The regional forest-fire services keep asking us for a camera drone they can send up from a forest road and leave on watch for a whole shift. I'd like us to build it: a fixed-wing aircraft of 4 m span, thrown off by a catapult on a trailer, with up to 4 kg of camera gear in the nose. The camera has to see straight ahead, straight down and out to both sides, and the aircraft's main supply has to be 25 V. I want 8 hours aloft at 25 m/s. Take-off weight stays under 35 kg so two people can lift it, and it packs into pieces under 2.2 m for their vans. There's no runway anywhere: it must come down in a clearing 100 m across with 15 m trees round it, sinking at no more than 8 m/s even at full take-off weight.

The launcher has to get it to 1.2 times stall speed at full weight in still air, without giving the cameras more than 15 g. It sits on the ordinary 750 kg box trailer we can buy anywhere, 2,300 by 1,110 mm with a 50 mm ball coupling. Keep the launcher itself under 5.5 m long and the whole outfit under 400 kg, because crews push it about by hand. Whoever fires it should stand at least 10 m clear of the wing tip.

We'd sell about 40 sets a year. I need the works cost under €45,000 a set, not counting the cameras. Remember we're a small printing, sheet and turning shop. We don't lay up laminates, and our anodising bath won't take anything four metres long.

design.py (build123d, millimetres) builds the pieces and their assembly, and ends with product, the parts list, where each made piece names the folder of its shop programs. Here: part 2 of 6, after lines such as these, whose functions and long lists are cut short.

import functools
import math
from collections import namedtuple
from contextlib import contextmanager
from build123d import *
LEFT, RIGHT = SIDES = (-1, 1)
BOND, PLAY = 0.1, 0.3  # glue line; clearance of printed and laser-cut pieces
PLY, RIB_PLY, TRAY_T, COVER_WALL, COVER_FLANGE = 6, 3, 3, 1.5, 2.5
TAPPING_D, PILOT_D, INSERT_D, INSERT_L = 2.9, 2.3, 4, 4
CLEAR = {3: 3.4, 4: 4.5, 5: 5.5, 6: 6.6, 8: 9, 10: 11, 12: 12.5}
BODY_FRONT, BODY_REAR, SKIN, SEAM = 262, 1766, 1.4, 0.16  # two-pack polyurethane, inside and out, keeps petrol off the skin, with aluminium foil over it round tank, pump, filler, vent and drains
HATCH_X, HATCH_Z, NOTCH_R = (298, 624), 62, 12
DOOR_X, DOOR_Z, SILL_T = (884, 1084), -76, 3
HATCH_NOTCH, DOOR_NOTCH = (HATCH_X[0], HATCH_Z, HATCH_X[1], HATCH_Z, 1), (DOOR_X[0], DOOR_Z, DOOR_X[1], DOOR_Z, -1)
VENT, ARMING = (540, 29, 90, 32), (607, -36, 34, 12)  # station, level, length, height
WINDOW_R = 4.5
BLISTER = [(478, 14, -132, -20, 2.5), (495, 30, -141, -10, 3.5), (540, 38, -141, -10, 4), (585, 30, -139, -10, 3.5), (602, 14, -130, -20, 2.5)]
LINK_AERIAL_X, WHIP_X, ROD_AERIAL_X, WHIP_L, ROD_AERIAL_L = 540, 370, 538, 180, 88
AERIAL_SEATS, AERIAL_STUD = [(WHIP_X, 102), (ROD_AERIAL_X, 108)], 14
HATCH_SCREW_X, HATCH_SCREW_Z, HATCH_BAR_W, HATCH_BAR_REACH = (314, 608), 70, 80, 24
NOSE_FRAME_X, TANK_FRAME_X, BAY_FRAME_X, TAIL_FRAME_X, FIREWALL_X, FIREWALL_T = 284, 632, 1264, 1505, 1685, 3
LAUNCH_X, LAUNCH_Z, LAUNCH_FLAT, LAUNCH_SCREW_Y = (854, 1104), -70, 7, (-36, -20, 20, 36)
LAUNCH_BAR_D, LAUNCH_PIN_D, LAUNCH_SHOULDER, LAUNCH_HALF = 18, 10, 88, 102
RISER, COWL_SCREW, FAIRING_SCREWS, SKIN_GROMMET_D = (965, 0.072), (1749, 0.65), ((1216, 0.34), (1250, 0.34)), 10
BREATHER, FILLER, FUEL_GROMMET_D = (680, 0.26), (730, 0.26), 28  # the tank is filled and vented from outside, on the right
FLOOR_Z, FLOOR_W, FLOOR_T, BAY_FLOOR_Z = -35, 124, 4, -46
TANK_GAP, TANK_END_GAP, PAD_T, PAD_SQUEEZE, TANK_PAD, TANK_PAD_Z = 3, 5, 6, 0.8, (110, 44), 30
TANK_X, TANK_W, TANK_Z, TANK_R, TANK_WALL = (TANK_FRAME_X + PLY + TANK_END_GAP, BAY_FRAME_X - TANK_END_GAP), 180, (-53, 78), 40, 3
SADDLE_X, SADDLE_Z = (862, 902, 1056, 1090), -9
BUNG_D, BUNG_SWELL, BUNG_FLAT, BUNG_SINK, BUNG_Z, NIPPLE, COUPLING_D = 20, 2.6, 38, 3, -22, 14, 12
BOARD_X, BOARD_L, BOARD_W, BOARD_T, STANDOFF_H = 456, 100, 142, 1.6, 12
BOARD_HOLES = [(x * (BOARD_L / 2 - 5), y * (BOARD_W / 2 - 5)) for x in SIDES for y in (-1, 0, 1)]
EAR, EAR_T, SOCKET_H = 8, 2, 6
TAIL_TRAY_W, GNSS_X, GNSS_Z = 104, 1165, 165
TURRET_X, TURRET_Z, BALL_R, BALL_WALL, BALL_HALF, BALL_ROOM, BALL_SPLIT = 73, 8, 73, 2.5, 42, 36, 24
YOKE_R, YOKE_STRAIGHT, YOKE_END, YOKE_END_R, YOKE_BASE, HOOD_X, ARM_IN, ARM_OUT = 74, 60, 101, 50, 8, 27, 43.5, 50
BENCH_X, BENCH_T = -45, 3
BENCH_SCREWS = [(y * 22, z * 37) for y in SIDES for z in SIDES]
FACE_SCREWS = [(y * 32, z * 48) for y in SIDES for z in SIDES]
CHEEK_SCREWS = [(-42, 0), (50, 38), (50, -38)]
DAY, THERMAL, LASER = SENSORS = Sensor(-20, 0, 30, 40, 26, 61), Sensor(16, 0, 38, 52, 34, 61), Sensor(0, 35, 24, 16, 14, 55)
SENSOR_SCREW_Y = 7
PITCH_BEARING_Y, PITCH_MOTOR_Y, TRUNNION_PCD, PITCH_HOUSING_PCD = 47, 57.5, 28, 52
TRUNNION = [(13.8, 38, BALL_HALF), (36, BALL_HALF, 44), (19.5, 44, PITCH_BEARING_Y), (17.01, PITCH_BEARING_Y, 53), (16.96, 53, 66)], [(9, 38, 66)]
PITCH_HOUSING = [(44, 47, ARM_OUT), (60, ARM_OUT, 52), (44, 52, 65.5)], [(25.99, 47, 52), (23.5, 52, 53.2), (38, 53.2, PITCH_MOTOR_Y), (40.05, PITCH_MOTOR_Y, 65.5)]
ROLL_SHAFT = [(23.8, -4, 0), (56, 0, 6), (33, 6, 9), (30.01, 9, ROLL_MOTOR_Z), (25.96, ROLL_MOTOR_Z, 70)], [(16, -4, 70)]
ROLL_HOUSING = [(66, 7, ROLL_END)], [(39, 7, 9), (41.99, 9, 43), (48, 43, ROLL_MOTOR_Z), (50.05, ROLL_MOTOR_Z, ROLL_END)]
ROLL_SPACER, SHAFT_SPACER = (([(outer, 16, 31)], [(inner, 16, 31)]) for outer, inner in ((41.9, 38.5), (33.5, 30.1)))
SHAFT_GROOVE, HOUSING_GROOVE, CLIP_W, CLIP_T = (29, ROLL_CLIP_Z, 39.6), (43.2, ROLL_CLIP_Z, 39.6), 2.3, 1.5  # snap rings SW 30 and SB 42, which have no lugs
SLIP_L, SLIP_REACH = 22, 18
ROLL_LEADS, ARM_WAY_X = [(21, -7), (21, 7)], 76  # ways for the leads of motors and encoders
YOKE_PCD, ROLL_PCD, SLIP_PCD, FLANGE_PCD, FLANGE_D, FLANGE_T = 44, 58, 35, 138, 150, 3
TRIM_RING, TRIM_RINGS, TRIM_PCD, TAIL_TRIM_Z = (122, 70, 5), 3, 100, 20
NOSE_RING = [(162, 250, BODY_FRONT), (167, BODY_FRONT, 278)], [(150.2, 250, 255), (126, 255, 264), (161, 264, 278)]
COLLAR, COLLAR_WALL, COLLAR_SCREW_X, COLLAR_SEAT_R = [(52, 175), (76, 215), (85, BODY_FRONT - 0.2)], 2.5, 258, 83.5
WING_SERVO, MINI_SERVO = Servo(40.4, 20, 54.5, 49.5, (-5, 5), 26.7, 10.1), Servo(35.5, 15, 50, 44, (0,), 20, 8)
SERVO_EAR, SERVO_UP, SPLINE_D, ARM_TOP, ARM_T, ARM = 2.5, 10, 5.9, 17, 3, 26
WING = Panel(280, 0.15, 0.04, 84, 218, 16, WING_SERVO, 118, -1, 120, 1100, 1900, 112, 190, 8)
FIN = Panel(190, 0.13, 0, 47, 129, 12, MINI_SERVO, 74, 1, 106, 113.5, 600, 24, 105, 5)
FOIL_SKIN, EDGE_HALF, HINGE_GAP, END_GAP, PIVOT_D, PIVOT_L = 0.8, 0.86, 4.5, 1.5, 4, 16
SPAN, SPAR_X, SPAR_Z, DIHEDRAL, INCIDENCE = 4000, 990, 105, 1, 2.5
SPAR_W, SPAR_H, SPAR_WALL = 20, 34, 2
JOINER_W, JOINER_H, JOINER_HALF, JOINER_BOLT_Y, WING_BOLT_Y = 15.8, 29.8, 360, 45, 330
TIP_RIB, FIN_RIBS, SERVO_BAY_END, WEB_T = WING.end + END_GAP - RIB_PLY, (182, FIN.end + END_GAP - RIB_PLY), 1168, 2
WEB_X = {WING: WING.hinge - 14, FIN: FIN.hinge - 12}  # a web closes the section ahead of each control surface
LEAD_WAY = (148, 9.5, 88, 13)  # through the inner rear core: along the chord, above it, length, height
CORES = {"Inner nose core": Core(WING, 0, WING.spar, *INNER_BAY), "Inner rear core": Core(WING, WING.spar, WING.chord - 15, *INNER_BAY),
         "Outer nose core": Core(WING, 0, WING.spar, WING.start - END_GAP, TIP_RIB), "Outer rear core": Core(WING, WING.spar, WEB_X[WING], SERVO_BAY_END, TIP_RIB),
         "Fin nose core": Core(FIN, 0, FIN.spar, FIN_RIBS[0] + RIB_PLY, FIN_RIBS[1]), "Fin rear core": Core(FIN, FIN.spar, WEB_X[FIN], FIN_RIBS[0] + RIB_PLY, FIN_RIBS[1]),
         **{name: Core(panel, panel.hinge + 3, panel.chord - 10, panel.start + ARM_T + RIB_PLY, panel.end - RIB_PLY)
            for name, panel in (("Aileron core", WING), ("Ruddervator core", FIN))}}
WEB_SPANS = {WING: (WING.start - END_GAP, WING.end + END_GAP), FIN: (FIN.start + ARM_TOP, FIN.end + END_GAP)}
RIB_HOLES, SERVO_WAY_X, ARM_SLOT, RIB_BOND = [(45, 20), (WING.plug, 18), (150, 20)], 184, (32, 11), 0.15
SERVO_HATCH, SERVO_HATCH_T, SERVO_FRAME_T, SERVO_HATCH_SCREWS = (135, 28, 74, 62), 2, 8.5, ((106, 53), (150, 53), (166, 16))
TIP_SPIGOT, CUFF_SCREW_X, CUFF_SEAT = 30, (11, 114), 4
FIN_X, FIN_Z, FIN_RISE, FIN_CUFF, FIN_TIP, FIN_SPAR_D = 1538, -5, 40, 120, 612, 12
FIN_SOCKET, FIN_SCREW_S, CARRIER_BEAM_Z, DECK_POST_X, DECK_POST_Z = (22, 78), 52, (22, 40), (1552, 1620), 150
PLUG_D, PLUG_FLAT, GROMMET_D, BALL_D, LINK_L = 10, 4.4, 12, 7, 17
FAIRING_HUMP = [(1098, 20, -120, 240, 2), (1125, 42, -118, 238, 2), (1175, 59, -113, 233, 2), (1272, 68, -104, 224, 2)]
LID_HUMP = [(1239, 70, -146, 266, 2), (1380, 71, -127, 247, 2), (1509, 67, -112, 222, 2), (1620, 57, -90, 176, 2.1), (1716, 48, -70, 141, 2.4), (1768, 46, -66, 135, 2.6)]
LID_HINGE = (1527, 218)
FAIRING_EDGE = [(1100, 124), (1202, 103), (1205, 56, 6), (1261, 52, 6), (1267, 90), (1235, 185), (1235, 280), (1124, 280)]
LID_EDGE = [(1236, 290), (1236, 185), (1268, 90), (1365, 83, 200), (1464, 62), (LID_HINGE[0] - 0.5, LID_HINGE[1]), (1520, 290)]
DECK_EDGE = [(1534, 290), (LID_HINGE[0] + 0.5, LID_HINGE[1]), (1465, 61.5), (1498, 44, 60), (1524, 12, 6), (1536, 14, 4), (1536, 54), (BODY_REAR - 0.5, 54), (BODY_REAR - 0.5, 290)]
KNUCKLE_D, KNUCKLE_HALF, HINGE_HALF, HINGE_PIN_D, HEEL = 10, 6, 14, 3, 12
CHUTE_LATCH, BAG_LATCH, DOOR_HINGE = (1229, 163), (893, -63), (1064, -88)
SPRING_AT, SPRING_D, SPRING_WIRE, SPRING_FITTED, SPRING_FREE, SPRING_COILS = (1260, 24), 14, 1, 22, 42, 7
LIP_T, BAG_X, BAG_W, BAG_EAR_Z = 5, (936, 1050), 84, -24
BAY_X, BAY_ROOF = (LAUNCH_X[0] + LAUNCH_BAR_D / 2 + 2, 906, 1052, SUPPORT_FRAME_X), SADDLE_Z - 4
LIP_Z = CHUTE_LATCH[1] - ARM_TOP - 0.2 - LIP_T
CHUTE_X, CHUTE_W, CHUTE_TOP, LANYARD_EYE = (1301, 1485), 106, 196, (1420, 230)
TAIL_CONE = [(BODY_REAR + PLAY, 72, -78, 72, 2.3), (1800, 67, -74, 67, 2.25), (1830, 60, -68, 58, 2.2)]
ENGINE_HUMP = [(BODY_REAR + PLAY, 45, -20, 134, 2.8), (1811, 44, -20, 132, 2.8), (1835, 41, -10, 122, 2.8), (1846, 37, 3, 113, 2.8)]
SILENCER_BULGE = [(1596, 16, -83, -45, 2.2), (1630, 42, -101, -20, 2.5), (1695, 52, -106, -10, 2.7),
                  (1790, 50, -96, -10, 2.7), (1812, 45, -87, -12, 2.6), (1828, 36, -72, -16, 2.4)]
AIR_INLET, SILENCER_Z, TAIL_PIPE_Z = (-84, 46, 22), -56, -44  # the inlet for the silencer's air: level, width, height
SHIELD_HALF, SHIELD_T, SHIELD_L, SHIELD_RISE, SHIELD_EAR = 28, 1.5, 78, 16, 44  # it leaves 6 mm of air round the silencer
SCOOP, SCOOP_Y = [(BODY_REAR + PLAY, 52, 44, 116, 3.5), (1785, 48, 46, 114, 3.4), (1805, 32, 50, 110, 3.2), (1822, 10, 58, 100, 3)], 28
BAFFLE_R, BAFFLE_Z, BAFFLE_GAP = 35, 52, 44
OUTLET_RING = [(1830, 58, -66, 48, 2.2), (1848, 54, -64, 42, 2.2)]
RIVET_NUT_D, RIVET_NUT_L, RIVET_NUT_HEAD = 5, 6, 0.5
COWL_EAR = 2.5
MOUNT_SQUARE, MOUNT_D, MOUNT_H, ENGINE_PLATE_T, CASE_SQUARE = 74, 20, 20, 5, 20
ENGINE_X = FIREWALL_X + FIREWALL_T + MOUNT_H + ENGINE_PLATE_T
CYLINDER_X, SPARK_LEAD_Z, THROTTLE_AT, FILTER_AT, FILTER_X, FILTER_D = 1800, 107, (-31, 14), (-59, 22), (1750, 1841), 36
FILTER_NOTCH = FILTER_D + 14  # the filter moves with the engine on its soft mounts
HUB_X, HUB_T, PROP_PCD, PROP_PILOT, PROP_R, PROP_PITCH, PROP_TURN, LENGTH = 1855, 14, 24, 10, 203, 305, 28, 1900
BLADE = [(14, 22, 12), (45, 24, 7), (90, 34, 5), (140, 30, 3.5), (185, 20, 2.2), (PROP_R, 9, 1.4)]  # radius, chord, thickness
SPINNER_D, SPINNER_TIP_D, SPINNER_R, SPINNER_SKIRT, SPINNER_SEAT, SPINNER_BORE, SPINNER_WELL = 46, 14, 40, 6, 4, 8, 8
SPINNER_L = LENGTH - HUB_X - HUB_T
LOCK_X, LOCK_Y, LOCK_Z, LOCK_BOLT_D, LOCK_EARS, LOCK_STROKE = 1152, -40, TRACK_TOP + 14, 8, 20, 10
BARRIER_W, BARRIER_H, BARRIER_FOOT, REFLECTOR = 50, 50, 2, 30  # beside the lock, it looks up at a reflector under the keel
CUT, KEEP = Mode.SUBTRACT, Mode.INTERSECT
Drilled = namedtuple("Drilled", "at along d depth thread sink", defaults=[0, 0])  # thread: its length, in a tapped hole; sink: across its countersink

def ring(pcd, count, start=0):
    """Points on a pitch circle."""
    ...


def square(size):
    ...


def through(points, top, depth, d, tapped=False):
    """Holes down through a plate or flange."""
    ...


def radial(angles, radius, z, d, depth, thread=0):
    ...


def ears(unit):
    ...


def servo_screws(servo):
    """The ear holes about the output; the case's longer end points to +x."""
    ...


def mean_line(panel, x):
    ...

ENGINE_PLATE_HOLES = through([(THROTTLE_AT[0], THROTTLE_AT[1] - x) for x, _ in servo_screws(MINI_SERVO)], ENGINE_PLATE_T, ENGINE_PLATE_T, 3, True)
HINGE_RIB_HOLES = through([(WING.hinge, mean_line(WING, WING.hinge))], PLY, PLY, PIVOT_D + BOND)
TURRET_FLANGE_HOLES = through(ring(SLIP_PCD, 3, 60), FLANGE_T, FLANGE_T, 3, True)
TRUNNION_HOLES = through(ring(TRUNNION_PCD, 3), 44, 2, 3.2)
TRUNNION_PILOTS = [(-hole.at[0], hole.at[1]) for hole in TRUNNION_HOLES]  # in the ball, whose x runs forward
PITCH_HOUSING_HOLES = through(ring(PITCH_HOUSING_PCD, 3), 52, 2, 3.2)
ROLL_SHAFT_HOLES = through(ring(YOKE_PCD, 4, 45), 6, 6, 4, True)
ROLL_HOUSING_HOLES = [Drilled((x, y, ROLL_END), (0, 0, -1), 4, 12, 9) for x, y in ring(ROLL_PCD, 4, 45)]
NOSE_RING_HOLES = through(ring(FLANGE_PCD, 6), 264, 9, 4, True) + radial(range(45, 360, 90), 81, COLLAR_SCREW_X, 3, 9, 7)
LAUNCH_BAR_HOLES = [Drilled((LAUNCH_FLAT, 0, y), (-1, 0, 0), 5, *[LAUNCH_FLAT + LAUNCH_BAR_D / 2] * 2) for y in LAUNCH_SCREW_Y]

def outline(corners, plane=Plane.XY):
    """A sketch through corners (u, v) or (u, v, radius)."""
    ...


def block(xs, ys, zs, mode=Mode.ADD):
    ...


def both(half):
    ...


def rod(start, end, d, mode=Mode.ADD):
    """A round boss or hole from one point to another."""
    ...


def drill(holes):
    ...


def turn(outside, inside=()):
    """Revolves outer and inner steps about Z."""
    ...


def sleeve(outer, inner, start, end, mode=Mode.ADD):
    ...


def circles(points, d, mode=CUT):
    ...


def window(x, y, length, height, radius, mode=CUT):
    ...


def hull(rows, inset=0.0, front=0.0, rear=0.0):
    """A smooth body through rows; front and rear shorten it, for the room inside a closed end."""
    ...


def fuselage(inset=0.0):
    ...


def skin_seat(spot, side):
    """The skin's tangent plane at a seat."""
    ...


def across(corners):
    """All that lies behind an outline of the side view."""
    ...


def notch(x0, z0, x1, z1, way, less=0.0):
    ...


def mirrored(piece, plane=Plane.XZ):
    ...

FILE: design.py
def shoulder_seat(spot):
    """A flat in the tank's right shoulder, square under a seat of the skin."""
    seat = skin_seat(spot, RIGHT)
    centre = Vector(seat.origin.X, TANK_W / 2 - TANK_R, TANK_Z[1] - TANK_R)
    return seat.offset((centre - seat.origin).dot(seat.z_dir) + TANK_R - BUNG_SINK)


def tank_body(inset=0.0):
    shift = 0.45 * inset
    rows = [(TANK_X[0] + inset, TANK_Z[0]), (SADDLE_X[0] - shift, TANK_Z[0]), (SADDLE_X[1] - shift, SADDLE_Z),
            (SADDLE_X[2] + shift, SADDLE_Z), (SADDLE_X[3] + shift, TANK_Z[0]), (TANK_X[1] - inset, TANK_Z[0])]
    with BuildPart() as tank:
        for x, bottom in rows:
            with BuildSketch(Plane.YZ.offset(x)):
                window(0, (bottom + TANK_Z[1]) / 2, TANK_W - 2 * inset, TANK_Z[1] - bottom - 2 * inset, TANK_R - inset, Mode.ADD)
        loft(ruled=True)
        ends = tank.faces().sort_by(Axis.X)
        fillet(ends[0].edges() + ends[-1].edges(), 12 - inset)
        for spot in (BREATHER, FILLER):
            add(Solid.make_cone(BUNG_FLAT / 2 + inset / 2, BUNG_FLAT / 2 + inset / 2 + 5, 5, shoulder_seat(spot).offset(-inset)), mode=CUT)
    return tank.part


TANK_HOLES = [Drilled((TANK_X[1], 0, BUNG_Z), (-1, 0, 0), BUNG_D, 2 * TANK_WALL)]
TANK_HOLES += [Drilled(tuple(seat.origin), tuple(-seat.z_dir), BUNG_D, 4 * TANK_WALL) for seat in map(shoulder_seat, (BREATHER, FILLER))]


def make_fuel_tank():
    with BuildPart() as tank:
        add(tank_body())
        add(tank_body(TANK_WALL), mode=CUT)
        drill(TANK_HOLES)
    return tank.part


def make_tank_bung():
    with BuildPart() as bung:
        turn([(BUNG_D + BUNG_SWELL, -8, 0), (26, 0, 4), (6, 4, NIPPLE)], [(3, -8, NIPPLE)])
    return bung.part


def shoulder_bung(height):
    return stepped((BUNG_D + BUNG_SWELL, -8, 0), (26, 0, 4), (COUPLING_D, 4, height))


def make_tank_band():
    with BuildPart() as band:
        with BuildSketch():
            for more, mode in ((TANK_GAP, Mode.ADD), (-PAD_SQUEEZE, CUT)):
                window(0, sum(TANK_Z) / 2, TANK_W + 2 * more, TANK_Z[1] - TANK_Z[0] + 2 * more, TANK_R + more, mode)
        extrude(amount=PAD_T)
    return band.part


def make_tank_pad():
    with BuildPart() as pad:
        with BuildSketch():
            window(0, TANK_PAD_Z, *TANK_PAD, 10, Mode.ADD)
        extrude(amount=PAD_T)
    return pad.part


def pinned_bar(d, pin_d, shoulder, half):
    return [(pin_d, -half, -shoulder), (d, -shoulder, shoulder), (pin_d, shoulder, half)], []


LAUNCH_BAR = pinned_bar(LAUNCH_BAR_D, LAUNCH_PIN_D, LAUNCH_SHOULDER, LAUNCH_HALF)


def make_launch_bar():
    with BuildPart() as bar:
        turn(*LAUNCH_BAR)
        block((LAUNCH_FLAT, LAUNCH_BAR_D), both(LAUNCH_BAR_D), both(LAUNCH_HALF), CUT)
        drill(LAUNCH_BAR_HOLES)
    return bar.part


def make_hatch():
    with BuildPart() as hatch:
        add(across(notch(*HATCH_NOTCH, less=0.6)))
        add(fuselage(COVER_WALL), mode=CUT)
        for x in HATCH_SCREW_X:
            for side in SIDES:
                rod((x, side * (HATCH_BAR_W / 2 + BOND), HATCH_SCREW_Z), (x, side * 110, HATCH_SCREW_Z), 10)
        add(fuselage(), mode=KEEP)
        for x, z in AERIAL_SEATS:
            rod((x, 0, z - 6), (x, 0, z), 20)
            rod((x, 0, z - 6), (x, 0, z), CLEAR[6], CUT)
        for x in HATCH_SCREW_X:
            rod((x, -110, HATCH_SCREW_Z), (x, 110, HATCH_SCREW_Z), CLEAR[3], CUT)
            for side in SIDES:
                rod((x, side * (HATCH_BAR_W / 2 + 12), HATCH_SCREW_Z), (x, side * 110, HATCH_SCREW_Z), 6.5, CUT)
    return hatch.part


def make_hatch_bar():
    """Bonded to a frame; its ends take the hatch's screws."""
    with BuildPart() as bar:
        block((0, HATCH_BAR_REACH + 5), both(HATCH_BAR_W / 2), both(5))
        block((4, HATCH_BAR_REACH + 5), both(HATCH_BAR_W / 2 - 9), both(5), CUT)
        for side in SIDES:
            rod((HATCH_BAR_REACH, side * HATCH_BAR_W / 2, 0), (HATCH_BAR_REACH, side * (HATCH_BAR_W / 2 - 6), 0), INSERT_D, CUT)
    return bar.part


def side_patch(x, z, length, height, rim):
    return [(x + u * (length / 2 + rim), z + v * (height / 2 + rim), WINDOW_R + rim) for u, v in ((-1, -1), (1, -1), (1, 1), (-1, 1))]


def side_insert(opening, inner):
    """A plug for an opening in the left side, with a rim that lies on the skin."""
    with BuildPart() as insert:
        extrude(outline(side_patch(*opening, 2.5), Plane.XZ.offset(inner)), 30)
        add(fuselage(-BOND), mode=CUT)
        extrude(outline(side_patch(*opening, -PLAY), Plane.XZ.offset(inner)), 30)
        add(fuselage(-COVER_WALL - BOND), mode=KEEP)
    return insert.part


def make_side_vent():
    x, z, length, height = VENT
    with BuildPart() as vent:
        add(side_insert(VENT, 95))
        with BuildSketch(Plane.XZ):
            with Locations((x, z)), GridLocations(1, 7, 1, 4):
                SlotOverall(length - 10, 3)
        extrude(amount=120, mode=CUT)
    return vent.part


def make_arming_socket():
    x, z, length, height = ARMING
    with BuildPart() as socket:
        add(side_insert(ARMING, 82))
        block((x - 11, x + 11), (-86, -110), (z - 3.5, z + 3.5), CUT)
        rod((x, -80, z), (x, -90, z), 5, CUT)
    return socket.part


def make_arming_plug():
    with BuildPart() as plug:
        block(both(11.02), (-16, 0), both(3.52))
        block(both(14), (-21, -16), both(5))
    return plug.part


def make_belly_blister():
    with BuildPart() as blister:
        add(hull(BLISTER))
        add(hull(BLISTER, 2.5, 2, 2), mode=CUT)
        rod((LINK_AERIAL_X, 0, -140), (LINK_AERIAL_X, 0, -134), 30)
        add(fuselage(-BOND), mode=CUT)
    return blister.part


def make_link_aerial():
    with BuildPart() as aerial:
        turn([(28, 0, 4), (12, 4, 26)])
    return aerial.part


def make_keel_reflector():
    """The launcher's light barrier looks for it."""
    with BuildPart() as patch:
        block((LOCK_X - REFLECTOR / 2, LOCK_X + REFLECTOR / 2), (-LOCK_Y - REFLECTOR / 2, -LOCK_Y + REFLECTOR / 2), (-120, -40))
        add(fuselage(-0.6), mode=KEEP)
        add(fuselage(-BOND), mode=CUT)
    return patch.part


def aerial(length, base, mast):
    with BuildPart() as whip:
        turn([(6, -AERIAL_STUD, 0), (12, 0, base), (mast, base, length)])
    return whip.part


def make_whip_aerial():
    return aerial(WHIP_L, 22, 7)


def make_whip_coil():
    with BuildPart() as coil:
        sleeve(17, 7, 22, 40)
        fillet(coil.edges().filter_by(GeomType.CIRCLE).sort_by(SortBy.RADIUS)[-2:], 4)
    return coil.part


def make_rod_aerial():
    return aerial(ROD_AERIAL_L, 28, 3)


def make_pitot_tube():
    with BuildPart() as tube:
        turn([(6, -10, 130)], [(2, -10, 130)])
    return tube.part


def make_gnss_receiver():
    with BuildPart() as puck:
        turn([(44, -14, 0)])
    return puck.part


def cased_unit(unit):
    with BuildPart() as case:
        with BuildSketch():
            RectangleRounded(unit.length, unit.width, 3)
        extrude(amount=unit.height)
        with BuildSketch():
            RectangleRounded(14, unit.width + 2 * EAR, 3)
            circles([(0, y - unit.y) for _, y in ears(unit)], CLEAR[3])
        extrude(amount=EAR_T)
        block(both(5), both(unit.width / 2 - 4), (unit.height, unit.height + SOCKET_H))  # its row of keyed plugs
    return case.part


def make_power_board():
    with BuildPart() as board:
        with BuildSketch():
            Rectangle(BOARD_L, BOARD_W)
            circles(BOARD_HOLES, 3.2)
        extrude(amount=BOARD_T)
    return board.part


def make_standoff():
    with BuildPart() as post:
        with BuildSketch():
            RegularPolygon(2.75, 6, major_radius=False)
        extrude(amount=STANDOFF_H)
        rod((0, 0, -6), (0, 0, 0), 3)
        rod((0, 0, STANDOFF_H - 7), (0, 0, STANDOFF_H), 3, CUT)
    return post.part


def grommet(hole, bore, plate):
    # Its inner lip is left out
    with BuildPart() as bush:
        turn([(hole + 0.3, -plate, 0), (hole + 2.4, 0, 1.5)], [(bore, -plate, 1.5)])
    return bush.part


def make_engine_mount():
    with BuildPart() as mount:
        turn([(MOUNT_D, 0, MOUNT_H)])
        for z in (0, MOUNT_H - 6):
            rod((0, 0, z), (0, 0, z + 6), 6, CUT)
    return mount.part


# ---------------------------------------------------------------- recovery

def cover(rows, edge, front=-1.0, wall=COVER_WALL):
    """A length of the yellow cover: its hump, and a flange that lies on the fuselage."""
    with BuildPart() as shell:
        add(fuselage(-COVER_FLANGE - BOND))
        add(hull(rows))
        add(across(edge), mode=KEEP)
        add(hull(rows, wall, front, -1), mode=CUT)
        add(fuselage(-BOND), mode=CUT)
    return shell.part


def leaf_knuckle(x, z, up):
    """The middle knuckle of a lid, with the heel that stops it at a right angle."""
    rod((x, -HINGE_HALF - 0.5, z), (x, HINGE_HALF + 0.5, z), KNUCKLE_D + 1, CUT)
    rod((x, -KNUCKLE_HALF, z), (x, KNUCKLE_HALF, z), KNUCKLE_D)
    block((x - 14, x - 2), both(KNUCKLE_HALF), (z - up * 3, z + up * 3))
    block((x - 8, x), both(KNUCKLE_HALF), (z, z + up * HEEL))
    rod((x, -40, z), (x, 40, z), HINGE_PIN_D + PLAY, CUT)


def fixed_knuckles(x, z, up):
    block((x + 1, x + 15), both(HINGE_HALF), (z - up * 8, z))
    rod((x, -HINGE_HALF, z), (x, HINGE_HALF, z), KNUCKLE_D)
    block((x - 6, x + 5.5), both(KNUCKLE_HALF + PLAY), (z - 9, z + 9), CUT)
    rod((x, -40, z), (x, 40, z), HINGE_PIN_D + 0.05, CUT)


def servo_shelf(x, z, half):
    """A shelf under which a latch servo is screwed, output down."""
    servo = MINI_SERVO
    block((x - 22, x + 5), both(half), (z, z + 7))
    block((x - servo.width / 2 - PLAY, x + 8), (-servo.axis - PLAY, servo.length - servo.axis + PLAY), (z, z + 7), CUT)
    for y, _ in servo_screws(servo):
        rod((x, y, z), (x, y, z + 7), PILOT_D, CUT)


def make_spine_fairing():
    (x0, z0), (x1, z1) = FAIRING_EDGE[0], FAIRING_EDGE[-1]
    with BuildPart() as inside:
        add(across([(x0, z0), (x0 + 2, z0), (x1 + 2, z1), (x1, z1)]))
        servo_shelf(*CHUTE_LATCH, 70)
        block((GNSS_X - 15, GNSS_X + 15), both(70), (GNSS_Z, GNSS_Z + 2))
        add(hull(FAIRING_HUMP, COVER_WALL / 2), mode=KEEP)
        add(fuselage(-0.6), mode=CUT)
    with BuildPart() as fairing:
        add(cover(FAIRING_HUMP, FAIRING_EDGE, wall=COVER_FLANGE))  # thicker, since it carries the lid's latch
        add(inside.part)
        for seat in (skin_seat(spot, side) for spot in FAIRING_SCREWS for side in SIDES):
            for d, start, end in ((CLEAR[3], 0, 5), (RIVET_NUT_D + 2.5, -1, RIVET_NUT_HEAD), (6.5, COWL_EAR, 5)):
                rod(seat.offset(start).origin, seat.offset(end).origin, d, CUT)
    return fairing.part


def make_parachute_lid():
    """Its knuckle is an open hook. The airstream throws the lid back until its heel levers it off the pin; it flies away and draws the pilot chute out."""
    (x, z), (u, v) = LID_HINGE, LANYARD_EYE
    with BuildPart() as inside:
        block((1251, 1269), both(80), (LIP_Z, LIP_Z + LIP_T))
        extrude(outline([(u - 24, v + 20), (u - 5, v - 6, 4), (u + 5, v - 6, 4), (u + 24, v + 20)], Plane.XZ), 2, both=True)
        rod((u, -2, v), (u, 2, v), 5, CUT)
        add(hull(LID_HUMP, COVER_WALL / 2), mode=KEEP)
    with BuildPart() as lid:
        add(cover(LID_HUMP, LID_EDGE, front=2))
        add(inside.part)
        leaf_knuckle(x, z, 1)
        block((x, x + KNUCKLE_D), both(KNUCKLE_HALF), (z - (HINGE_PIN_D + PLAY) / 2, z + (HINGE_PIN_D + PLAY) / 2), CUT)
    return lid.part


def make_tail_deck():
    with BuildPart() as wells:
        for x in DECK_POST_X:
            rod((x, 0, DECK_POST_Z), (x, 0, 230), 11)
        block((FIREWALL_X, FIREWALL_X + 2), both(60), (56, 230))  # it shuts the engine's air off above the firewall
        rod((FIREWALL_X, 0, SPARK_LEAD_Z), (FIREWALL_X + 2, 0, SPARK_LEAD_Z), 8, CUT)
        add(hull(LID_HUMP, COVER_WALL / 2), mode=KEEP)
        add(fuselage(-0.6), mode=CUT)
    with BuildPart() as deck:
        add(cover(LID_HUMP, DECK_EDGE, wall=COVER_FLANGE))  # thicker, since it carries the lid's hinge
        for side in SIDES:
            extrude(section_frame(FIN, side) * foil(FIN, -0.6), -side * 130, mode=CUT)
            with Locations(section_frame(FIN, side)):
                block((-0.8, FIN.chord + 0.6), (-30, 1), (0, -side * 130), CUT)
        add(wells.part)
        for x in DECK_POST_X:
            rod((x, 0, DECK_POST_Z), (x, 0, 230), CLEAR[3], CUT)
            rod((x, 0, DECK_POST_Z + 12), (x, 0, 230), 7, CUT)
        fixed_knuckles(*LID_HINGE, 1)
    return deck.part


def make_spring_cup():
    with BuildPart() as cup:
        rod((*SPRING_AT, 100), (*SPRING_AT, LIP_Z), SPRING_D + 5)
        rod((*SPRING_AT, LIP_Z - SPRING_FITTED), (*SPRING_AT, LIP_Z), SPRING_D + 1, CUT)
        add(fuselage(-BOND), mode=CUT)
    return cup.part


def make_lid_spring():
    with BuildPart() as spring:
        sleeve(SPRING_D, SPRING_D - 2 * SPRING_WIRE, 0, SPRING_FITTED)
    return spring.part


def make_parachute():
    floor, half = BAY_FLOOR_Z + FLOOR_T, CHUTE_W / 2
    with BuildPart() as pack:
        extrude(outline([(-half, floor, 12), (half, floor, 12), (half, 130, 60), (26, CHUTE_TOP, 20), (-26, CHUTE_TOP, 20), (-half, 130, 60)],
                        Plane.YZ.offset(CHUTE_X[0])), CHUTE_X[1] - CHUTE_X[0])
        fillet(pack.faces().filter_by(Axis.X).edges(), 10)
    return pack.part


def make_airbag_bay():
    (front, rise, fall, rear), roof = BAY_X, BAY_ROOF
    x, z = DOOR_HINGE
    with BuildPart() as sills:  # they edge the door's opening
        for side in SIDES:
            block((front, rear), (side * 53, side * 110), (-90, -45))
        add(fuselage(SKIN + BOND + SILL_T), mode=CUT)
        for side in SIDES:
            block((front, rear), (side * 56.5, side * 58), (-90, -69))
            block((front, DOOR_X[0] - 1), (side * 41, side * 70), (-90, -58))
            block((DOOR_X[1] - NOTCH_R - 4, rear), (side * 42, side * 70), (-90, -71.5))
        add(fuselage(SKIN + BOND), mode=KEEP)
    with BuildPart() as bay:
        extrude(outline([(front, -70), (front, -58), (rise, roof), (fall, roof), (rear, -58), (rear, -70)], Plane.XZ), 58, both=True)
        extrude(outline([(front + 2, -71), (front + 2, -59), (rise + 1, roof - 2), (fall - 1, roof - 2), (rear - 2, -59), (rear - 2, -71)], Plane.XZ),
                56.5, both=True, mode=CUT)
        for y in LAUNCH_SCREW_Y:
            rod((fall, y, LAUNCH_Z), (rear, y, LAUNCH_Z), 12, CUT)
        add(sills.part)
        servo_shelf(*BAG_LATCH, 57)
        block((x + 7, x + 15), both(HINGE_HALF), (z + 4, -62))
        block((x + 7, rear - 1), both(HINGE_HALF), (-70, -62))
        fixed_knuckles(x, z, -1)
        for y in both(BAG_W / 2 + 5):
            rod((sum(BAG_X) / 2, y, BAG_EAR_Z), (sum(BAG_X) / 2, y, roof - 1), 8)
            rod((sum(BAG_X) / 2, y, BAG_EAR_Z), (sum(BAG_X) / 2, y, roof - 2), PILOT_D, CUT)
    return bay.part


def make_airbag_door():
    x, finger = BAG_LATCH[0] + ARM, BAG_LATCH[1] - ARM_TOP + ARM_T + 0.2
    with BuildPart() as door:
        add(across(notch(*DOOR_NOTCH, less=0.6)))
        block((DOOR_HINGE[0], DOOR_X[1]), both(150), (-170, 0), CUT)
        add(fuselage(2), mode=CUT)
        block((x + 6, x + 12), both(8), (-100, finger + 4))
        block((x - 5, x + 12), both(8), (finger, finger + 4))  # the hook that lies on the latch's finger
        add(fuselage(), mode=KEEP)
        leaf_knuckle(*DOOR_HINGE, -1)
    return door.part


def make_airbag():
    with BuildPart() as pack:
        block(BAG_X, both(BAG_W / 2), (-80, BAY_ROOF - 3))
        fillet(pack.edges(), 7)
        with BuildSketch(Plane.XY.offset(BAG_EAR_Z)):  # its clamp strip
            window(sum(BAG_X) / 2, 0, 20, BAG_W + 20, 3, Mode.ADD)
            circles([(sum(BAG_X) / 2, y) for y in both(BAG_W / 2 + 5)], 3.2)
        extrude(amount=-EAR_T)
    return pack.part

# ---------------------------------------------------------------- engine

def make_cowl():
    with BuildPart() as baffles:
        with Locations((CYLINDER_X, 0, BAFFLE_Z)):
            add(plain_ring(2 * BAFFLE_R + 4, 2 * BAFFLE_R, 0, 90))
        block((0, CYLINDER_X + 14), both(60), (0, 150), CUT)
        for side in SIDES:
            block((CYLINDER_X + 14, CYLINDER_X + 16), (side * (BAFFLE_R - 2), side * 60), (BAFFLE_Z, 150))
        block((0, LENGTH), both(BAFFLE_GAP / 2), (0, 150), CUT)
        add(hull(ENGINE_HUMP, 1), mode=KEEP)
    with BuildPart() as cowl:
        for rows in (TAIL_CONE, ENGINE_HUMP, SILENCER_BULGE):
            add(hull(rows))
        add(Pos(0, SCOOP_Y) * hull(SCOOP))
        add(Pos(0, SCOOP_Y) * hull(SCOOP, 2.4, -1, 8), mode=CUT)
        add(hull(TAIL_CONE, 2, -1, -1), mode=CUT)
        add(hull(ENGINE_HUMP, 2, -1, -1), mode=CUT)
        add(hull(SILENCER_BULGE, 2.2, 4, 2), mode=CUT)
        add(fuselage(-0.6).moved(Pos(PLAY / 2, 0, 0)), mode=CUT)
        add(baffles.part)
        block((TAIL_CONE[-1][0], LENGTH), both(60), (-40, 50), CUT)
        rod((FILTER_X[0], *FILTER_AT), (LENGTH, *FILTER_AT), FILTER_NOTCH, CUT)
        with BuildSketch(Plane.YZ.offset(SILENCER_BULGE[0][0])):  # inlet for the cooling air
            window(0, *AIR_INLET, 4, Mode.ADD)
        extrude(amount=50, mode=CUT)
        for side in SIDES:
            seat = skin_seat(COWL_SCREW, side)
            with Locations(seat):
                block((-5, 28), both(5), (RIVET_NUT_HEAD, COWL_EAR))
                block((18, 28), both(5), (-1.4, COWL_EAR))
            rod(seat.origin, seat.offset(COWL_EAR).origin, CLEAR[3], CUT)
    return cowl.part


def make_rivet_nut():
    with BuildPart() as nut:
        turn([(RIVET_NUT_D, -RIVET_NUT_L, 0)], [(3, -RIVET_NUT_L, 0)])
        sleeve(RIVET_NUT_D + 1.5, 3, 0, RIVET_NUT_HEAD)
    return nut.part


def make_cooling_outlet():
    front = TAIL_CONE[-1]
    with BuildPart() as outlet:
        add(hull([front, (front[0] + 2, *front[1:])]))
        block((front[0], LENGTH), both(70), (49.5, 70), CUT)
        add(hull(OUTLET_RING, front=1))
        add(hull(OUTLET_RING, 2, -1, -1), mode=CUT)
        rod((FILTER_X[0], *FILTER_AT), (FILTER_X[1] + 2, *FILTER_AT), FILTER_NOTCH, CUT)
    return outlet.part


def make_engine_plate():
    servo = MINI_SERVO
    with BuildPart() as plate:
        with BuildSketch():
            RectangleRounded(MOUNT_SQUARE + 18, MOUNT_SQUARE + 18, 9)
            circles(square(MOUNT_SQUARE), CLEAR[6])
            circles(square(CASE_SQUARE), CLEAR[4])
            circles([(0, -58), (0, 58), (58, 0)], 56)
            window(THROTTLE_AT[0], THROTTLE_AT[1] + servo.axis - servo.length / 2, servo.width + 0.5, servo.length + 0.5, 0.5)
        extrude(amount=ENGINE_PLATE_T)
        drill(ENGINE_PLATE_HOLES)
    return plate.part


def make_engine():
    x, (y, z) = CYLINDER_X, THROTTLE_AT
    with BuildPart() as engine:
        rod((ENGINE_X, 0, 0), (x - 26, 0, 0), 40)
        rod((x - 26, 0, 0), (x + 24, 0, 0), 46)
        rod((x + 24, 0, 0), (x + 42, 0, 0), 24)
        rod((x, 0, 10), (x, 0, 94), 38)
        for level in range(56, 94, 5):  # cooling fins
            rod((x, 0, level), (x, 0, level + 1.5), 58)
        rod((x, 0, 94), (x, 0, 120), 15)  # spark plug with its screened cap
        block((x - 11, x + 11), (y - 10, -10), (z - 10, z + 10))  # throttle body with the injector
        rod((x, y - 10, z), (x, y + 9, z), 13, CUT)
        rod((x - 11, y, z), (x + 11, y, z), 4.1, CUT)
        rod((x - 10, 0, 0), (x + 42, 0, 0), 12.1, CUT)
        for u, v in square(CASE_SQUARE):
            rod((ENGINE_X, u, v), (ENGINE_X + 10, u, v), 4, CUT)
    return engine.part


def make_crankshaft():
    with BuildPart() as shaft:
        rod((CYLINDER_X - 9.9, 0, 0), (HUB_X, 0, 0), 12)
        rod((HUB_X - 9, 0, 0), (HUB_X, 0, 0), 38)
        rod((HUB_X, 0, 0), (HUB_X + HUB_T + 5, 0, 0), PROP_PILOT - 0.05)
        for y, z in ring(PROP_PCD, 4):
            rod((HUB_X - 9, y, z), (HUB_X, y, z), 4, CUT)
    return shaft.part


def make_generator_stator():
    with BuildPart() as stator:
        sleeve(50, 24, CYLINDER_X + 28, CYLINDER_X + 41)
    return stator.part


def make_generator_rotor():
    with BuildPart() as bell:
        turn([(62, CYLINDER_X + 27, HUB_X - 9)], [(51, CYLINDER_X + 27, HUB_X - 12), (12, HUB_X - 12, HUB_X - 9)])
    return bell.part


def make_throttle_spindle():
    x, start = CYLINDER_X, ENGINE_X + SERVO_UP + 2
    with BuildPart() as spindle:
        rod((start, 0, 0), (x + 11, 0, 0), 4)
        rod((start, 0, 0), (start + 12, 0, 0), 11)
        rod((start, 0, 0), (ENGINE_X + ARM_TOP, 0, 0), SPLINE_D, CUT)
        rod((x, -0.5, 0), (x, 0.5, 0), 12.7)  # the butterfly, shut
    return spindle.part


def make_silencer():
    bends = [(CYLINDER_X, 19, 44), (CYLINDER_X, 23, 44), (CYLINDER_X, 36, 14), (CYLINDER_X, 36, -10), (CYLINDER_X - 22, 8, SILENCER_Z + 8)]
    with BuildPart() as silencer:
        rod((ENGINE_X + 4, 0, SILENCER_Z), (CYLINDER_X - 6, 0, SILENCER_Z), 44)
        fillet(silencer.edges().filter_by(GeomType.CIRCLE), 8)
        block((CYLINDER_X - 10, CYLINDER_X + 10), (19, 31), (36, 52))
        for start, end in zip(bends[1:], bends[2:]):
            rod(start, end, 13)
        with Locations(*bends[2:4]):
            Sphere(7.5)
        block((CYLINDER_X - 20, CYLINDER_X + 20), (0, 19), (20, 60), CUT)
        rod((CYLINDER_X - 12, 0, TAIL_PIPE_Z), (HUB_X - 4, 0, TAIL_PIPE_Z), 11)
        rod((CYLINDER_X - 12, 0, TAIL_PIPE_Z), (HUB_X - 4, 0, TAIL_PIPE_Z), 9, CUT)
    return silencer.part


def make_silencer_shield():
    """A trough of sheet between silencer and plastics; its ears lie under the lower screws of the engine plate."""
    rim, low, spot = SILENCER_Z + SHIELD_RISE, SILENCER_Z - SHIELD_HALF, MOUNT_SQUARE / 2
    fold = [(0, SHIELD_EAR), (0, SHIELD_HALF, 3 * SHIELD_T), (9, SHIELD_HALF), (9, SHIELD_HALF + SHIELD_T),
            (SHIELD_T, SHIELD_HALF + SHIELD_T, 2 * SHIELD_T), (SHIELD_T, SHIELD_EAR)]
    with BuildPart() as shield:
        for more, top, mode in ((SHIELD_T, rim, Mode.ADD), (0, rim + 5, CUT)):
            half, radius = SHIELD_HALF + more, SHIELD_HALF - 6 + more
            extrude(outline([(-half, top), (-half, low - more, radius), (half, low - more, radius), (half, top)], Plane.YZ.offset(ENGINE_X + 5)),
                    SHIELD_L, mode=mode)
        for side in SIDES:
            extrude(outline([(ENGINE_X + x, side * y, *radius) for x, y, *radius in fold], Plane.XY.offset(rim - 7)), 7, both=True)
            block((ENGINE_X, ENGINE_X + SHIELD_T), (side * (SHIELD_HALF + 1), side * SHIELD_EAR), (rim, 8 - spot))
            rod((ENGINE_X, side * spot, -spot), (ENGINE_X + SHIELD_T, side * spot, -spot), CLEAR[6], CUT)
    return shield.part


def make_air_filter():
    with BuildPart() as case:
        rod((FILTER_X[0], *FILTER_AT), (FILTER_X[1], *FILTER_AT), FILTER_D - 0.4)
        fillet(case.edges().filter_by(GeomType.CIRCLE), 6)
        rod((CYLINDER_X, THROTTLE_AT[0] - 10, THROTTLE_AT[1]), (CYLINDER_X, FILTER_AT[0], THROTTLE_AT[1]), 17)
        rod((CYLINDER_X, THROTTLE_AT[0] - 10, THROTTLE_AT[1]), (CYLINDER_X, FILTER_AT[0], THROTTLE_AT[1]), 13, CUT)
    return case.part


def make_propeller():
    with BuildPart() as blade:
        for radius, chord, thick in BLADE:
            twist = min(math.degrees(math.atan(PROP_PITCH / (2 * math.pi * radius))), radius * 0.7)
            with BuildSketch(Plane.XZ.offset(radius)):
                with Locations((0, HUB_T / 2)):
                    Ellipse(chord / 2, thick / 2, rotation=twist)
        loft()
    with BuildPart() as propeller:
        rod((0, 0, 0), (0, 0, HUB_T), 42)
        with PolarLocations(0, 2):
            add(blade.part)
        rod((0, 0, HUB_T), (0, 0, HUB_T + 5), SPINNER_D + 2, CUT)
        drill(through([(0, 0)], HUB_T, HUB_T, PROP_PILOT) + through(ring(PROP_PCD, 4), HUB_T, HUB_T, CLEAR[4]))
    return propeller.part


def make_spinner():
    """It is the propeller's clamp plate too."""
    with BuildPart() as spinner:
        with BuildSketch(Plane.XZ):
            with BuildLine():
                Polyline((SPINNER_TIP_D / 2, SPINNER_L), (0, SPINNER_L), (0, 0), (SPINNER_D / 2, 0), (SPINNER_D / 2, SPINNER_SKIRT))
                RadiusArc((SPINNER_D / 2, SPINNER_SKIRT), (SPINNER_TIP_D / 2, SPINNER_L), -SPINNER_R)
            make_face()
        revolve(axis=Axis.Z)
        rod((0, 0, 0), (0, 0, SPINNER_BORE), PROP_PILOT, CUT)
        drill(through(ring(PROP_PCD, 4), SPINNER_L, SPINNER_L, CLEAR[4]) + through(ring(PROP_PCD, 4), SPINNER_L, SPINNER_L - SPINNER_SEAT, SPINNER_WELL))
    return spinner.part


# ---------------------------------------------------------------- turret

def make_nose_ring():
    with BuildPart() as nose:
        turn(*NOSE_RING)
        drill(NOSE_RING_HOLES)
    return nose.part


def make_collar():
    """One of two halves."""
    (r0, x0), (r1, x1), (r2, x2) = COLLAR
    seat, start = NOSE_RING[0][0][0] / 2 + BOND, NOSE_RING[0][0][1] - 1
    with BuildPart() as collar:
        with BuildSketch(Plane.XZ):
            with BuildLine():
                ThreePointArc(*COLLAR)
                Polyline((r2, x2), (seat, x2), (seat, start))
                ThreePointArc((seat, start), (r1 - COLLAR_WALL, x1), (r0 - 1, x0 + COLLAR_WALL))
                Polyline((r0 - 1, x0 + COLLAR_WALL), (29, x0 + COLLAR_WALL), (29, x0), (r0, x0))
            make_face()
        revolve(axis=Axis.Z)
        drill(radial(range(45, 360, 90), r2 + 1, COLLAR_SCREW_X, CLEAR[3], 8) + radial(range(45, 360, 90), COLLAR_SEAT_R + 3, COLLAR_SCREW_X, 6, 3))
        split(bisect_by=Plane.YZ.offset(BOND))
    return collar.part


def make_turret_flange():
    with BuildPart() as flange:
        with BuildSketch():
            Circle(FLANGE_D / 2)
            circles(ring(FLANGE_PCD, 6) + ring(ROLL_PCD, 4, 45) + ring(TRIM_PCD, 3), CLEAR[4])
            circles(ring(100, 6, 30), 24)
            circles([(0, 0)], 18)
            circles(ROLL_LEADS, 5)
        extrude(amount=FLANGE_T)
        drill(TURRET_FLANGE_HOLES)
    return flange.part


def make_trim_ring():
    outer, inner, thickness = TRIM_RING
    with BuildPart() as weight:
        with BuildSketch():
            Circle(outer / 2)
            Circle(inner / 2, mode=CUT)
            circles(ring(TRIM_PCD, 3), CLEAR[4])
        extrude(amount=thickness)
    return weight.part


def make_roll_housing():
    with BuildPart() as housing:
        turn(*ROLL_HOUSING)
        sleeve(HOUSING_GROOVE[0], 40, *HOUSING_GROOVE[1:], CUT)
        drill(ROLL_HOUSING_HOLES)
    return housing.part


def make_roll_shaft():
    with BuildPart() as shaft:
        turn(*ROLL_SHAFT)
        sleeve(32, *SHAFT_GROOVE, CUT)
        drill(ROLL_SHAFT_HOLES)
    return shaft.part


def make_roll_spacer():
    with BuildPart() as spacer:
        turn(*ROLL_SPACER)
    return spacer.part


def make_shaft_spacer():
    with BuildPart() as spacer:
        turn(*SHAFT_SPACER)
    return spacer.part


def make_pitch_housing():
    with BuildPart() as housing:
        turn(*PITCH_HOUSING)
        drill(PITCH_HOUSING_HOLES)
    return housing.part


def make_trunnion():
    with BuildPart() as trunnion:
        turn(*TRUNNION)
        drill(TRUNNION_HOLES)
    return trunnion.part


def circlip(outer, inner, thick):
    with BuildPart() as clip:
        sleeve(outer, inner, 0, thick)
        block((0, outer), both(2), (0, thick), CUT)
    return clip.part


def turret_body(inset=0.0, base=0.0):
    radius, end = YOKE_R - inset, YOKE_END - inset
    with BuildPart() as body:
        with BuildSketch(Plane.XZ):
            with BuildLine():
                RadiusArc((-radius, 0), (0, radius), radius)
                side = Line((0, radius), (YOKE_STRAIGHT, radius))
                TangentArc(side @ 1, (end, YOKE_END_R - inset / 2), tangent=(1, 0))
                Polyline((end, YOKE_END_R - inset / 2), (end, 0), (-radius, 0))
            make_face()
        revolve(axis=Axis.X)
        if base:
            split(bisect_by=Plane.YZ.offset(YOKE_END - base), keep=Keep.BOTTOM)
    return body.part


def make_yoke():
    with BuildPart() as room:
        add(turret_body(3, YOKE_BASE))
        block(both(120), both(ARM_IN), both(90), KEEP)
        block((-90, HOOD_X), both(ARM_IN), both(90))
    with BuildPart() as yoke:
        add(turret_body())
        block(both(120), both(ARM_OUT), both(90), KEEP)
        add(room.part, mode=CUT)
        for (x, z), d in [((0, 0), PITCH_HOUSING[0][0][0] + 0.2), ((ARM_WAY_X, 0), 16), *((p, PILOT_D) for p in ring(PITCH_HOUSING_PCD, 3) + CHEEK_SCREWS)]:
            rod((x, -ARM_OUT, z), (x, ARM_OUT, z), d, CUT)
        for (y, z), d in [((0, 0), ROLL_SHAFT[0][0][0] + 0.2), *((p, CLEAR[4]) for p in ring(YOKE_PCD, 4, 45))]:
            rod((YOKE_END - YOKE_BASE, y, z), (YOKE_END, y, z), d, CUT)
    return yoke.part


def make_cheek_cap():
    with BuildPart() as cap:
        block(both(120), (ARM_OUT, 90), both(90))
        add(turret_body(COVER_WALL), mode=CUT)
        for x, z in CHEEK_SCREWS:
            rod((x, ARM_OUT, z), (x, 80, z), 9.5)
            rod((x, ARM_OUT, z), (x, 80, z), 3.2, CUT)
            rod((x, ARM_OUT + 2, z), (x, 80, z), 6.2, CUT)
        add(turret_body(), mode=KEEP)
    return cap.part


def ball_blank(xs):
    """A slice of the ball with its room hollowed out and its screw bosses, still square outside."""
    block(xs, both(BALL_HALF), both(BALL_R + 5))
    with BuildPart() as room:
        Sphere(BALL_R - BALL_WALL, rotation=(90, 0, 0))
        block(both(BALL_R), both(BALL_ROOM), both(BALL_R), KEEP)
    add(room.part, mode=CUT)
    for y, z in FACE_SCREWS:
        rod((max(xs[0], BALL_SPLIT - 14), y, z), (xs[1], y, z), 9.5)


def make_ball_shell():
    with BuildPart() as shell:
        ball_blank((-BALL_R - 5, BALL_SPLIT))
        for y, z in BENCH_SCREWS:
            rod((-BALL_R, y, z), (BENCH_X, y, z), 8)
            rod((BENCH_X - 8, y, z), (BENCH_X, y, z), PILOT_D, CUT)
        Sphere(BALL_R, rotation=(90, 0, 0), mode=KEEP)
        for y, z in FACE_SCREWS:
            rod((BALL_SPLIT - 9, y, z), (BALL_SPLIT, y, z), PILOT_D, CUT)
        for (x, z), d in [((0, 0), TRUNNION[0][0][0] + 0.2), *((p, PILOT_D) for p in TRUNNION_PILOTS)]:
            rod((x, -BALL_HALF, z), (x, BALL_HALF, z), d, CUT)
    return shell.part


def make_ball_face():
    with BuildPart() as face:
        ball_blank((BALL_SPLIT, BALL_R + 5))
        for sensor in SENSORS:
            rod((sensor.seat - 2, sensor.y, sensor.z), (BALL_R, sensor.y, sensor.z), sensor.window + 4)
        Sphere(BALL_R, rotation=(90, 0, 180), mode=KEEP)
        for sensor in SENSORS:
            rod((sensor.seat - 2, sensor.y, sensor.z), (BALL_R, sensor.y, sensor.z), sensor.window - 4, CUT)
            rod((sensor.seat, sensor.y, sensor.z), (BALL_R + 1, sensor.y, sensor.z), sensor.window + 0.6, CUT)
        for y, z in FACE_SCREWS:
            rod((BALL_SPLIT, y, z), (BALL_R, y, z), 3.2, CUT)
            rod((BALL_SPLIT + 2, y, z), (BALL_R, y, z), 6.2, CUT)
    return face.part


def make_optical_bench():
    with BuildPart() as bench:
        with BuildSketch() as plate:
            Rectangle(2 * BALL_ROOM - 2, 86)
            chamfer(plate.vertices(), 8)
            circles(BENCH_SCREWS + [(s.y + y, s.z) for s in SENSORS for y in both(SENSOR_SCREW_Y)], CLEAR[3])
        extrude(amount=BENCH_T)
    return bench.part


def sensor_core(sensor):
    """A camera or laser on its back, looking along z; its waist leaves room for the leads at the trunnions."""
    length = sensor.seat - 3 - BENCH_X - BENCH_T
    with BuildPart() as core:
        with BuildSketch():
            RectangleRounded(sensor.width, sensor.height, 2)
        extrude(amount=length - 26)
        for side in SIDES:
            block((side * (sensor.width / 2 - 7), side * sensor.width), both(sensor.height), (32, 52), CUT)
        rod((0, 0, length - 26), (0, 0, length), sensor.window - 2)
        for x in both(SENSOR_SCREW_Y):
            rod((x, 0, 0), (x, 0, 6), 3, CUT)
    return core.part


def sensor_window(sensor):
    with BuildPart() as pane:
        rod((0, 0, 0), (0, 0, 2), sensor.window)
    return pane.part


def plain_ring(outer, inner, start, end):
    with BuildPart() as piece:
        sleeve(outer, inner, start, end)
    return piece.part


def inner_ring(bore, outer, width):
    return plain_ring(bore + 0.32 * (outer - bore), bore, 0, width)


def outer_ring(bore, outer, width):
    with BuildPart() as race:
        sleeve(outer, outer - 0.32 * (outer - bore), 0, width)
        sleeve(outer - 1, bore + 0.32 * (outer - bore) + 0.02, 0.3, width - 0.3)  # balls and seals
    return race.part


def stator(motor):
    with BuildPart() as stack:
        sleeve(motor.outer, motor.gap, 0, motor.stack)
        sleeve(motor.outer - 3.2, motor.gap + 2.6, -motor.winding, motor.stack + motor.winding)
    return stack.part


def rotor(motor):
    return plain_ring(motor.gap - 1.2, motor.bore, 0, motor.stack)


def encoder_reader(motor, ways=()):
    with BuildPart() as reader:
        sleeve(motor.outer, motor.bore + 9, 0, 4)
        drill(through(ways, 4, 4, 4))
    return reader.part


def encoder_ring(motor):
    return plain_ring(motor.bore + 8, motor.bore, 0, 4)


def make_slip_ring_case():
    with BuildPart() as case:
        turn([(41, 0, 3), (22, 3, SLIP_L)])
        block((17, 25), both(20), (0, 3), CUT)
        rod((0, 0, 0), (0, 0, 18), 8.1, CUT)
        drill(through(ring(SLIP_PCD, 3, 60), 3, 3, CLEAR[3]))
    return case.part


def make_slip_ring_rotor():
    with BuildPart() as core:
        turn([(15.9, -SLIP_REACH, -1), (8, -1, 17.9)])
    return core.part


# ---------------------------------------------------------------- wings and fins

def spar_frame(side):
    return Pos(SPAR_X, 0, SPAR_Z) * Rot(90 + side * DIHEDRAL, 0, 0)


def section_frame(panel, side):
    """Where a panel's section lies on the aircraft; z runs out along the left panel and in along the right one."""
    if panel is FIN:
        return Pos(FIN_X, 0, FIN_Z) * Rot(90 + side * FIN_RISE, 0, 0)
    return spar_frame(side) * Rot(0, 0, -INCIDENCE) * Pos(-panel.spar, -mean_line(panel, panel.spar))


def surface(panel, x, face):
    """A point of the upper (1) or lower (-1) face."""
    u = x / panel.chord
    half = 5 * panel.thick * panel.chord * (0.2969 * math.sqrt(u) - 0.126 * u - 0.3516 * u ** 2 + 0.2843 * u ** 3 - 0.1036 * u ** 4)
    return Vector(x, mean_line(panel, x) + face * (half + EDGE_HALF * u))


def foil_points(panel, face, inset, start, end, count):
    points = []
    for k in range(count + 1):
        x = (math.sqrt(start) + (math.sqrt(end) - math.sqrt(start)) * k / count) ** 2
        along = (surface(panel, x + 1e-6, face) - surface(panel, x, face)).normalized() if x else Vector(0, face)
        inward = Vector(0, -face / along.X) if x and k in (0, count) else Vector(along.Y, -along.X) * face
        points.append(surface(panel, x, face) + inward * inset)
    return points


def skin_curve(panel, face, inset, start, end):
    """The arcs that a skin is rolled to; the servo hatch lies within one of them."""
    stretches = [(start, end, 2 if start else 20)]
    if panel is WING and face < 0 and not start:
        front, rear = (SERVO_HATCH[0] + way * (SERVO_HATCH[2] / 2 + 3) for way in SIDES)
        stretches = [(0, front, 12), (front, rear, 2), (rear, end, 4)]
    rows = [foil_points(panel, face, inset, *stretch) for stretch in stretches]
    return Wire([Edge.make_three_point_arc(*points[k:k + 3]) for points in rows for k in range(0, len(points) - 1, 2)])


def between(one, other):
    """The face between two curves."""
    ends = [Edge.make_line(one @ t, other @ t) for t in (0, 1) if (one @ t - other @ t).length > 1e-6]
    face = Face(Wire([*one.edges(), *other.edges(), *ends]))
    return face if face.normal_at().Z > 0 else -face


def foil(panel, inset=0.0, start=0.0, end=None):
    return between(*(Edge.make_spline(foil_points(panel, face, inset, start, end or panel.chord, 24), parameters=list(range(25))) for face in SIDES))


def skin_section(panel, face, start, end):
    return between(*(skin_curve(panel, face, inset, start, end) for inset in (0, FOIL_SKIN)))


WING_SKIN_L = WING.end + END_GAP - WING.root
TIP_SCREW_Y = WING.end + END_GAP - TIP_SPIGOT / 2
WING_WINDOWS = [(SERVO_HATCH[0], WING.start + SERVO_HATCH[1] - WING.root, *SERVO_HATCH[2:]),
                *((WING.spar + 1, span - WING.root, 14, 14) for span in (WING_BOLT_Y, TIP_SCREW_Y))]


def aileron_cut(face):
    """The aileron's place in a skin; the lower one is notched for the horn."""
    root, tip, edge, behind = WING.start - END_GAP - WING.root, WING_SKIN_L + 15, WING.hinge - HINGE_GAP, WING.chord + 15
    corner = [(edge, root, WINDOW_R)] if face > 0 else [(edge - 12, root, 2), (edge - 12, root + 7, 2), (edge, root + 7, 2)]
    return [(behind, root), *corner, (edge, tip), (behind, tip)]


@functools.cache
def wing_skin(face):
    with BuildPart() as skin:
        extrude(skin_section(WING, face, 0, WING.chord), WING_SKIN_L)
        with BuildSketch(Plane.XZ):
            add(outline(aileron_cut(face)))
            for opening in WING_WINDOWS if face < 0 else []:
                window(*opening, WINDOW_R, Mode.ADD)
        extrude(amount=50, both=True, mode=CUT)
    return skin.part


def make_left_upper_skin():
    return wing_skin(1)


def make_left_lower_skin():
    return wing_skin(-1)


def make_right_upper_skin():
    return mirrored(wing_skin(1), Plane.XY)


def make_right_lower_skin():
    return mirrored(wing_skin(-1), Plane.XY)


# Plain strips of skin: panel, face, from and to along the chord, length.
AILERON_UPPER, AILERON_LOWER = ((WING, face, WING.hinge, WING.chord, WING.end - WING.start - ARM_T) for face in (1, -1))
FIN_SKIN = (FIN, 1, 0, FIN.hinge - HINGE_GAP, FIN.end + END_GAP - FIN_CUFF)
RUDDERVATOR_SKIN = (FIN, 1, FIN.hinge, FIN.chord, FIN.end - FIN.start - ARM_T)


def skin_strip(panel, face, start, end, length):
    with BuildPart() as skin:
        extrude(skin_section(panel, face, start, end), length)
    return skin.part


def make_aileron_upper_skin():
    return skin_strip(*AILERON_UPPER)


def make_aileron_lower_skin():
    return skin_strip(*AILERON_LOWER)


def make_fin_skin():
    return skin_strip(*FIN_SKIN)


def make_ruddervator_skin():
    return skin_strip(*RUDDERVATOR_SKIN)


def on_mean_line(panel, x):
    return (x, mean_line(panel, x))


def spar_section(less, mode=Mode.ADD):
    with Locations(on_mean_line(WING, WING.spar)):
        Rectangle(SPAR_W - 2 * less, SPAR_H - 2 * less, rotation=INCIDENCE, mode=mode)


def servo_window(panel):
    servo = panel.servo
    window(panel.servo_x + servo.length / 2 - servo.axis, mean_line(panel, panel.servo_x), servo.length + 2 * PLAY, servo.width + 2 * PLAY, 0.5)


def plug_seat(panel):
    """Its flat clocks plug and socket to each other."""
    x, y = on_mean_line(panel, panel.plug)
    with BuildSketch() as seat:
        circles([(x, y)], PLUG_D + BOND, Mode.ADD)
        with Locations((x + PLUG_FLAT + (BOND + PLUG_D) / 2, y)):
            Rectangle(PLUG_D, PLUG_D, mode=CUT)
    return seat.sketch


def rib(panel, end, thickness, holes, servo=False, plug=False, drilled=()):
    with BuildPart() as web:
        with BuildSketch():
            add(foil(panel, FOIL_SKIN + RIB_BOND, 0, end))
            if panel is WING:
                spar_section(-BOND, CUT)
            else:
                circles([(panel.spar, 0)], FIN_SPAR_D + 2 * BOND)
            for x, d in holes:
                circles([on_mean_line(panel, x)], d)
            if servo:
                servo_window(panel)
            if plug:
                add(plug_seat(panel), mode=CUT)
        extrude(amount=thickness)
        drill(drilled)
    return web.part


def make_root_rib():
    return rib(WING, WING.chord - 15, PLY, [(WING.dowel, WING.dowel_d + BOND)], plug=True)


def core_section(core):
    """The room inside the skins, less the spar or tube that it is bonded to."""
    panel = core.panel
    with BuildSketch() as section:
        add(foil(panel, FOIL_SKIN + RIB_BOND, core.front, core.rear))
        if core.front > panel.hinge:
            circles([on_mean_line(panel, panel.hinge)], panel.tube + BOND)
        elif panel is FIN:
            circles([(FIN.spar, 0)], FIN_SPAR_D + 2 * BOND)
        else:
            with Locations(on_mean_line(WING, WING.spar)):
                Rectangle(SPAR_W + 2 * BOND, 2 * SPAR_H, rotation=INCIDENCE, mode=CUT)
        if core is CORES["Inner rear core"]:
            window(*LEAD_WAY, 6)
    return section.sketch


def foam_core(name):
    core = CORES[name]
    with BuildPart() as foam:
        extrude(core_section(core), core.end - core.start)
    return foam.part


def make_inner_nose_core():
    return foam_core("Inner nose core")


def make_inner_rear_core():
    return foam_core("Inner rear core")


def make_outer_nose_core():
    return foam_core("Outer nose core")


def make_outer_rear_core():
    return foam_core("Outer rear core")


def make_fin_nose_core():
    return foam_core("Fin nose core")


def make_fin_rear_core():
    return foam_core("Fin rear core")


def make_aileron_core():
    return foam_core("Aileron core")


def make_ruddervator_core():
    return foam_core("Ruddervator core")


def closing_web(panel):
    x, (start, end) = WEB_X[panel] + WEB_T, WEB_SPANS[panel]
    with BuildPart() as web:
        with BuildSketch():
            Rectangle(end - start, round((surface(panel, x, 1) - surface(panel, x, -1)).Y - 2 * FOIL_SKIN - BOND, 1))
        extrude(amount=WEB_T)
    return web.part


def make_wing_web():
    return closing_web(WING)


def make_fin_web():
    return closing_web(FIN)


def make_hinge_rib():
    return rib(WING, WING.chord - 15, PLY, RIB_HOLES + [(SERVO_WAY_X, 12)], drilled=HINGE_RIB_HOLES)


def make_outer_rib():
    return rib(WING, WEB_X[WING], RIB_PLY, RIB_HOLES)


def under_wing(x):
    """The lower face's tangent plane, facing out."""
    aft = surface(WING, x + 0.5, -1) - surface(WING, x - 0.5, -1)
    return Plane(surface(WING, x, -1), aft, (aft.Y, -aft.X, 0))


def lower_layer(outer, inner, span):
    """What lies between two depths inside the wing's lower face, round the servo hatch."""
    x, _, length, _ = SERVO_HATCH
    faces = (Edge.make_spline(foil_points(WING, -1, inset, x - length / 2 - 2, x + length / 2 + 8, 8)) for inset in (outer, inner))
    with BuildPart() as layer:
        extrude(Pos(0, 0, span[0]) * between(*faces), span[1] - span[0])
    return layer.part


def hatch_screw_holes(d):
    for x, span in SERVO_HATCH_SCREWS:
        with Locations((0, 0, span)):
            rod(under_wing(x).offset(1).origin, under_wing(x).offset(-SERVO_FRAME_T - 1).origin, d, CUT)
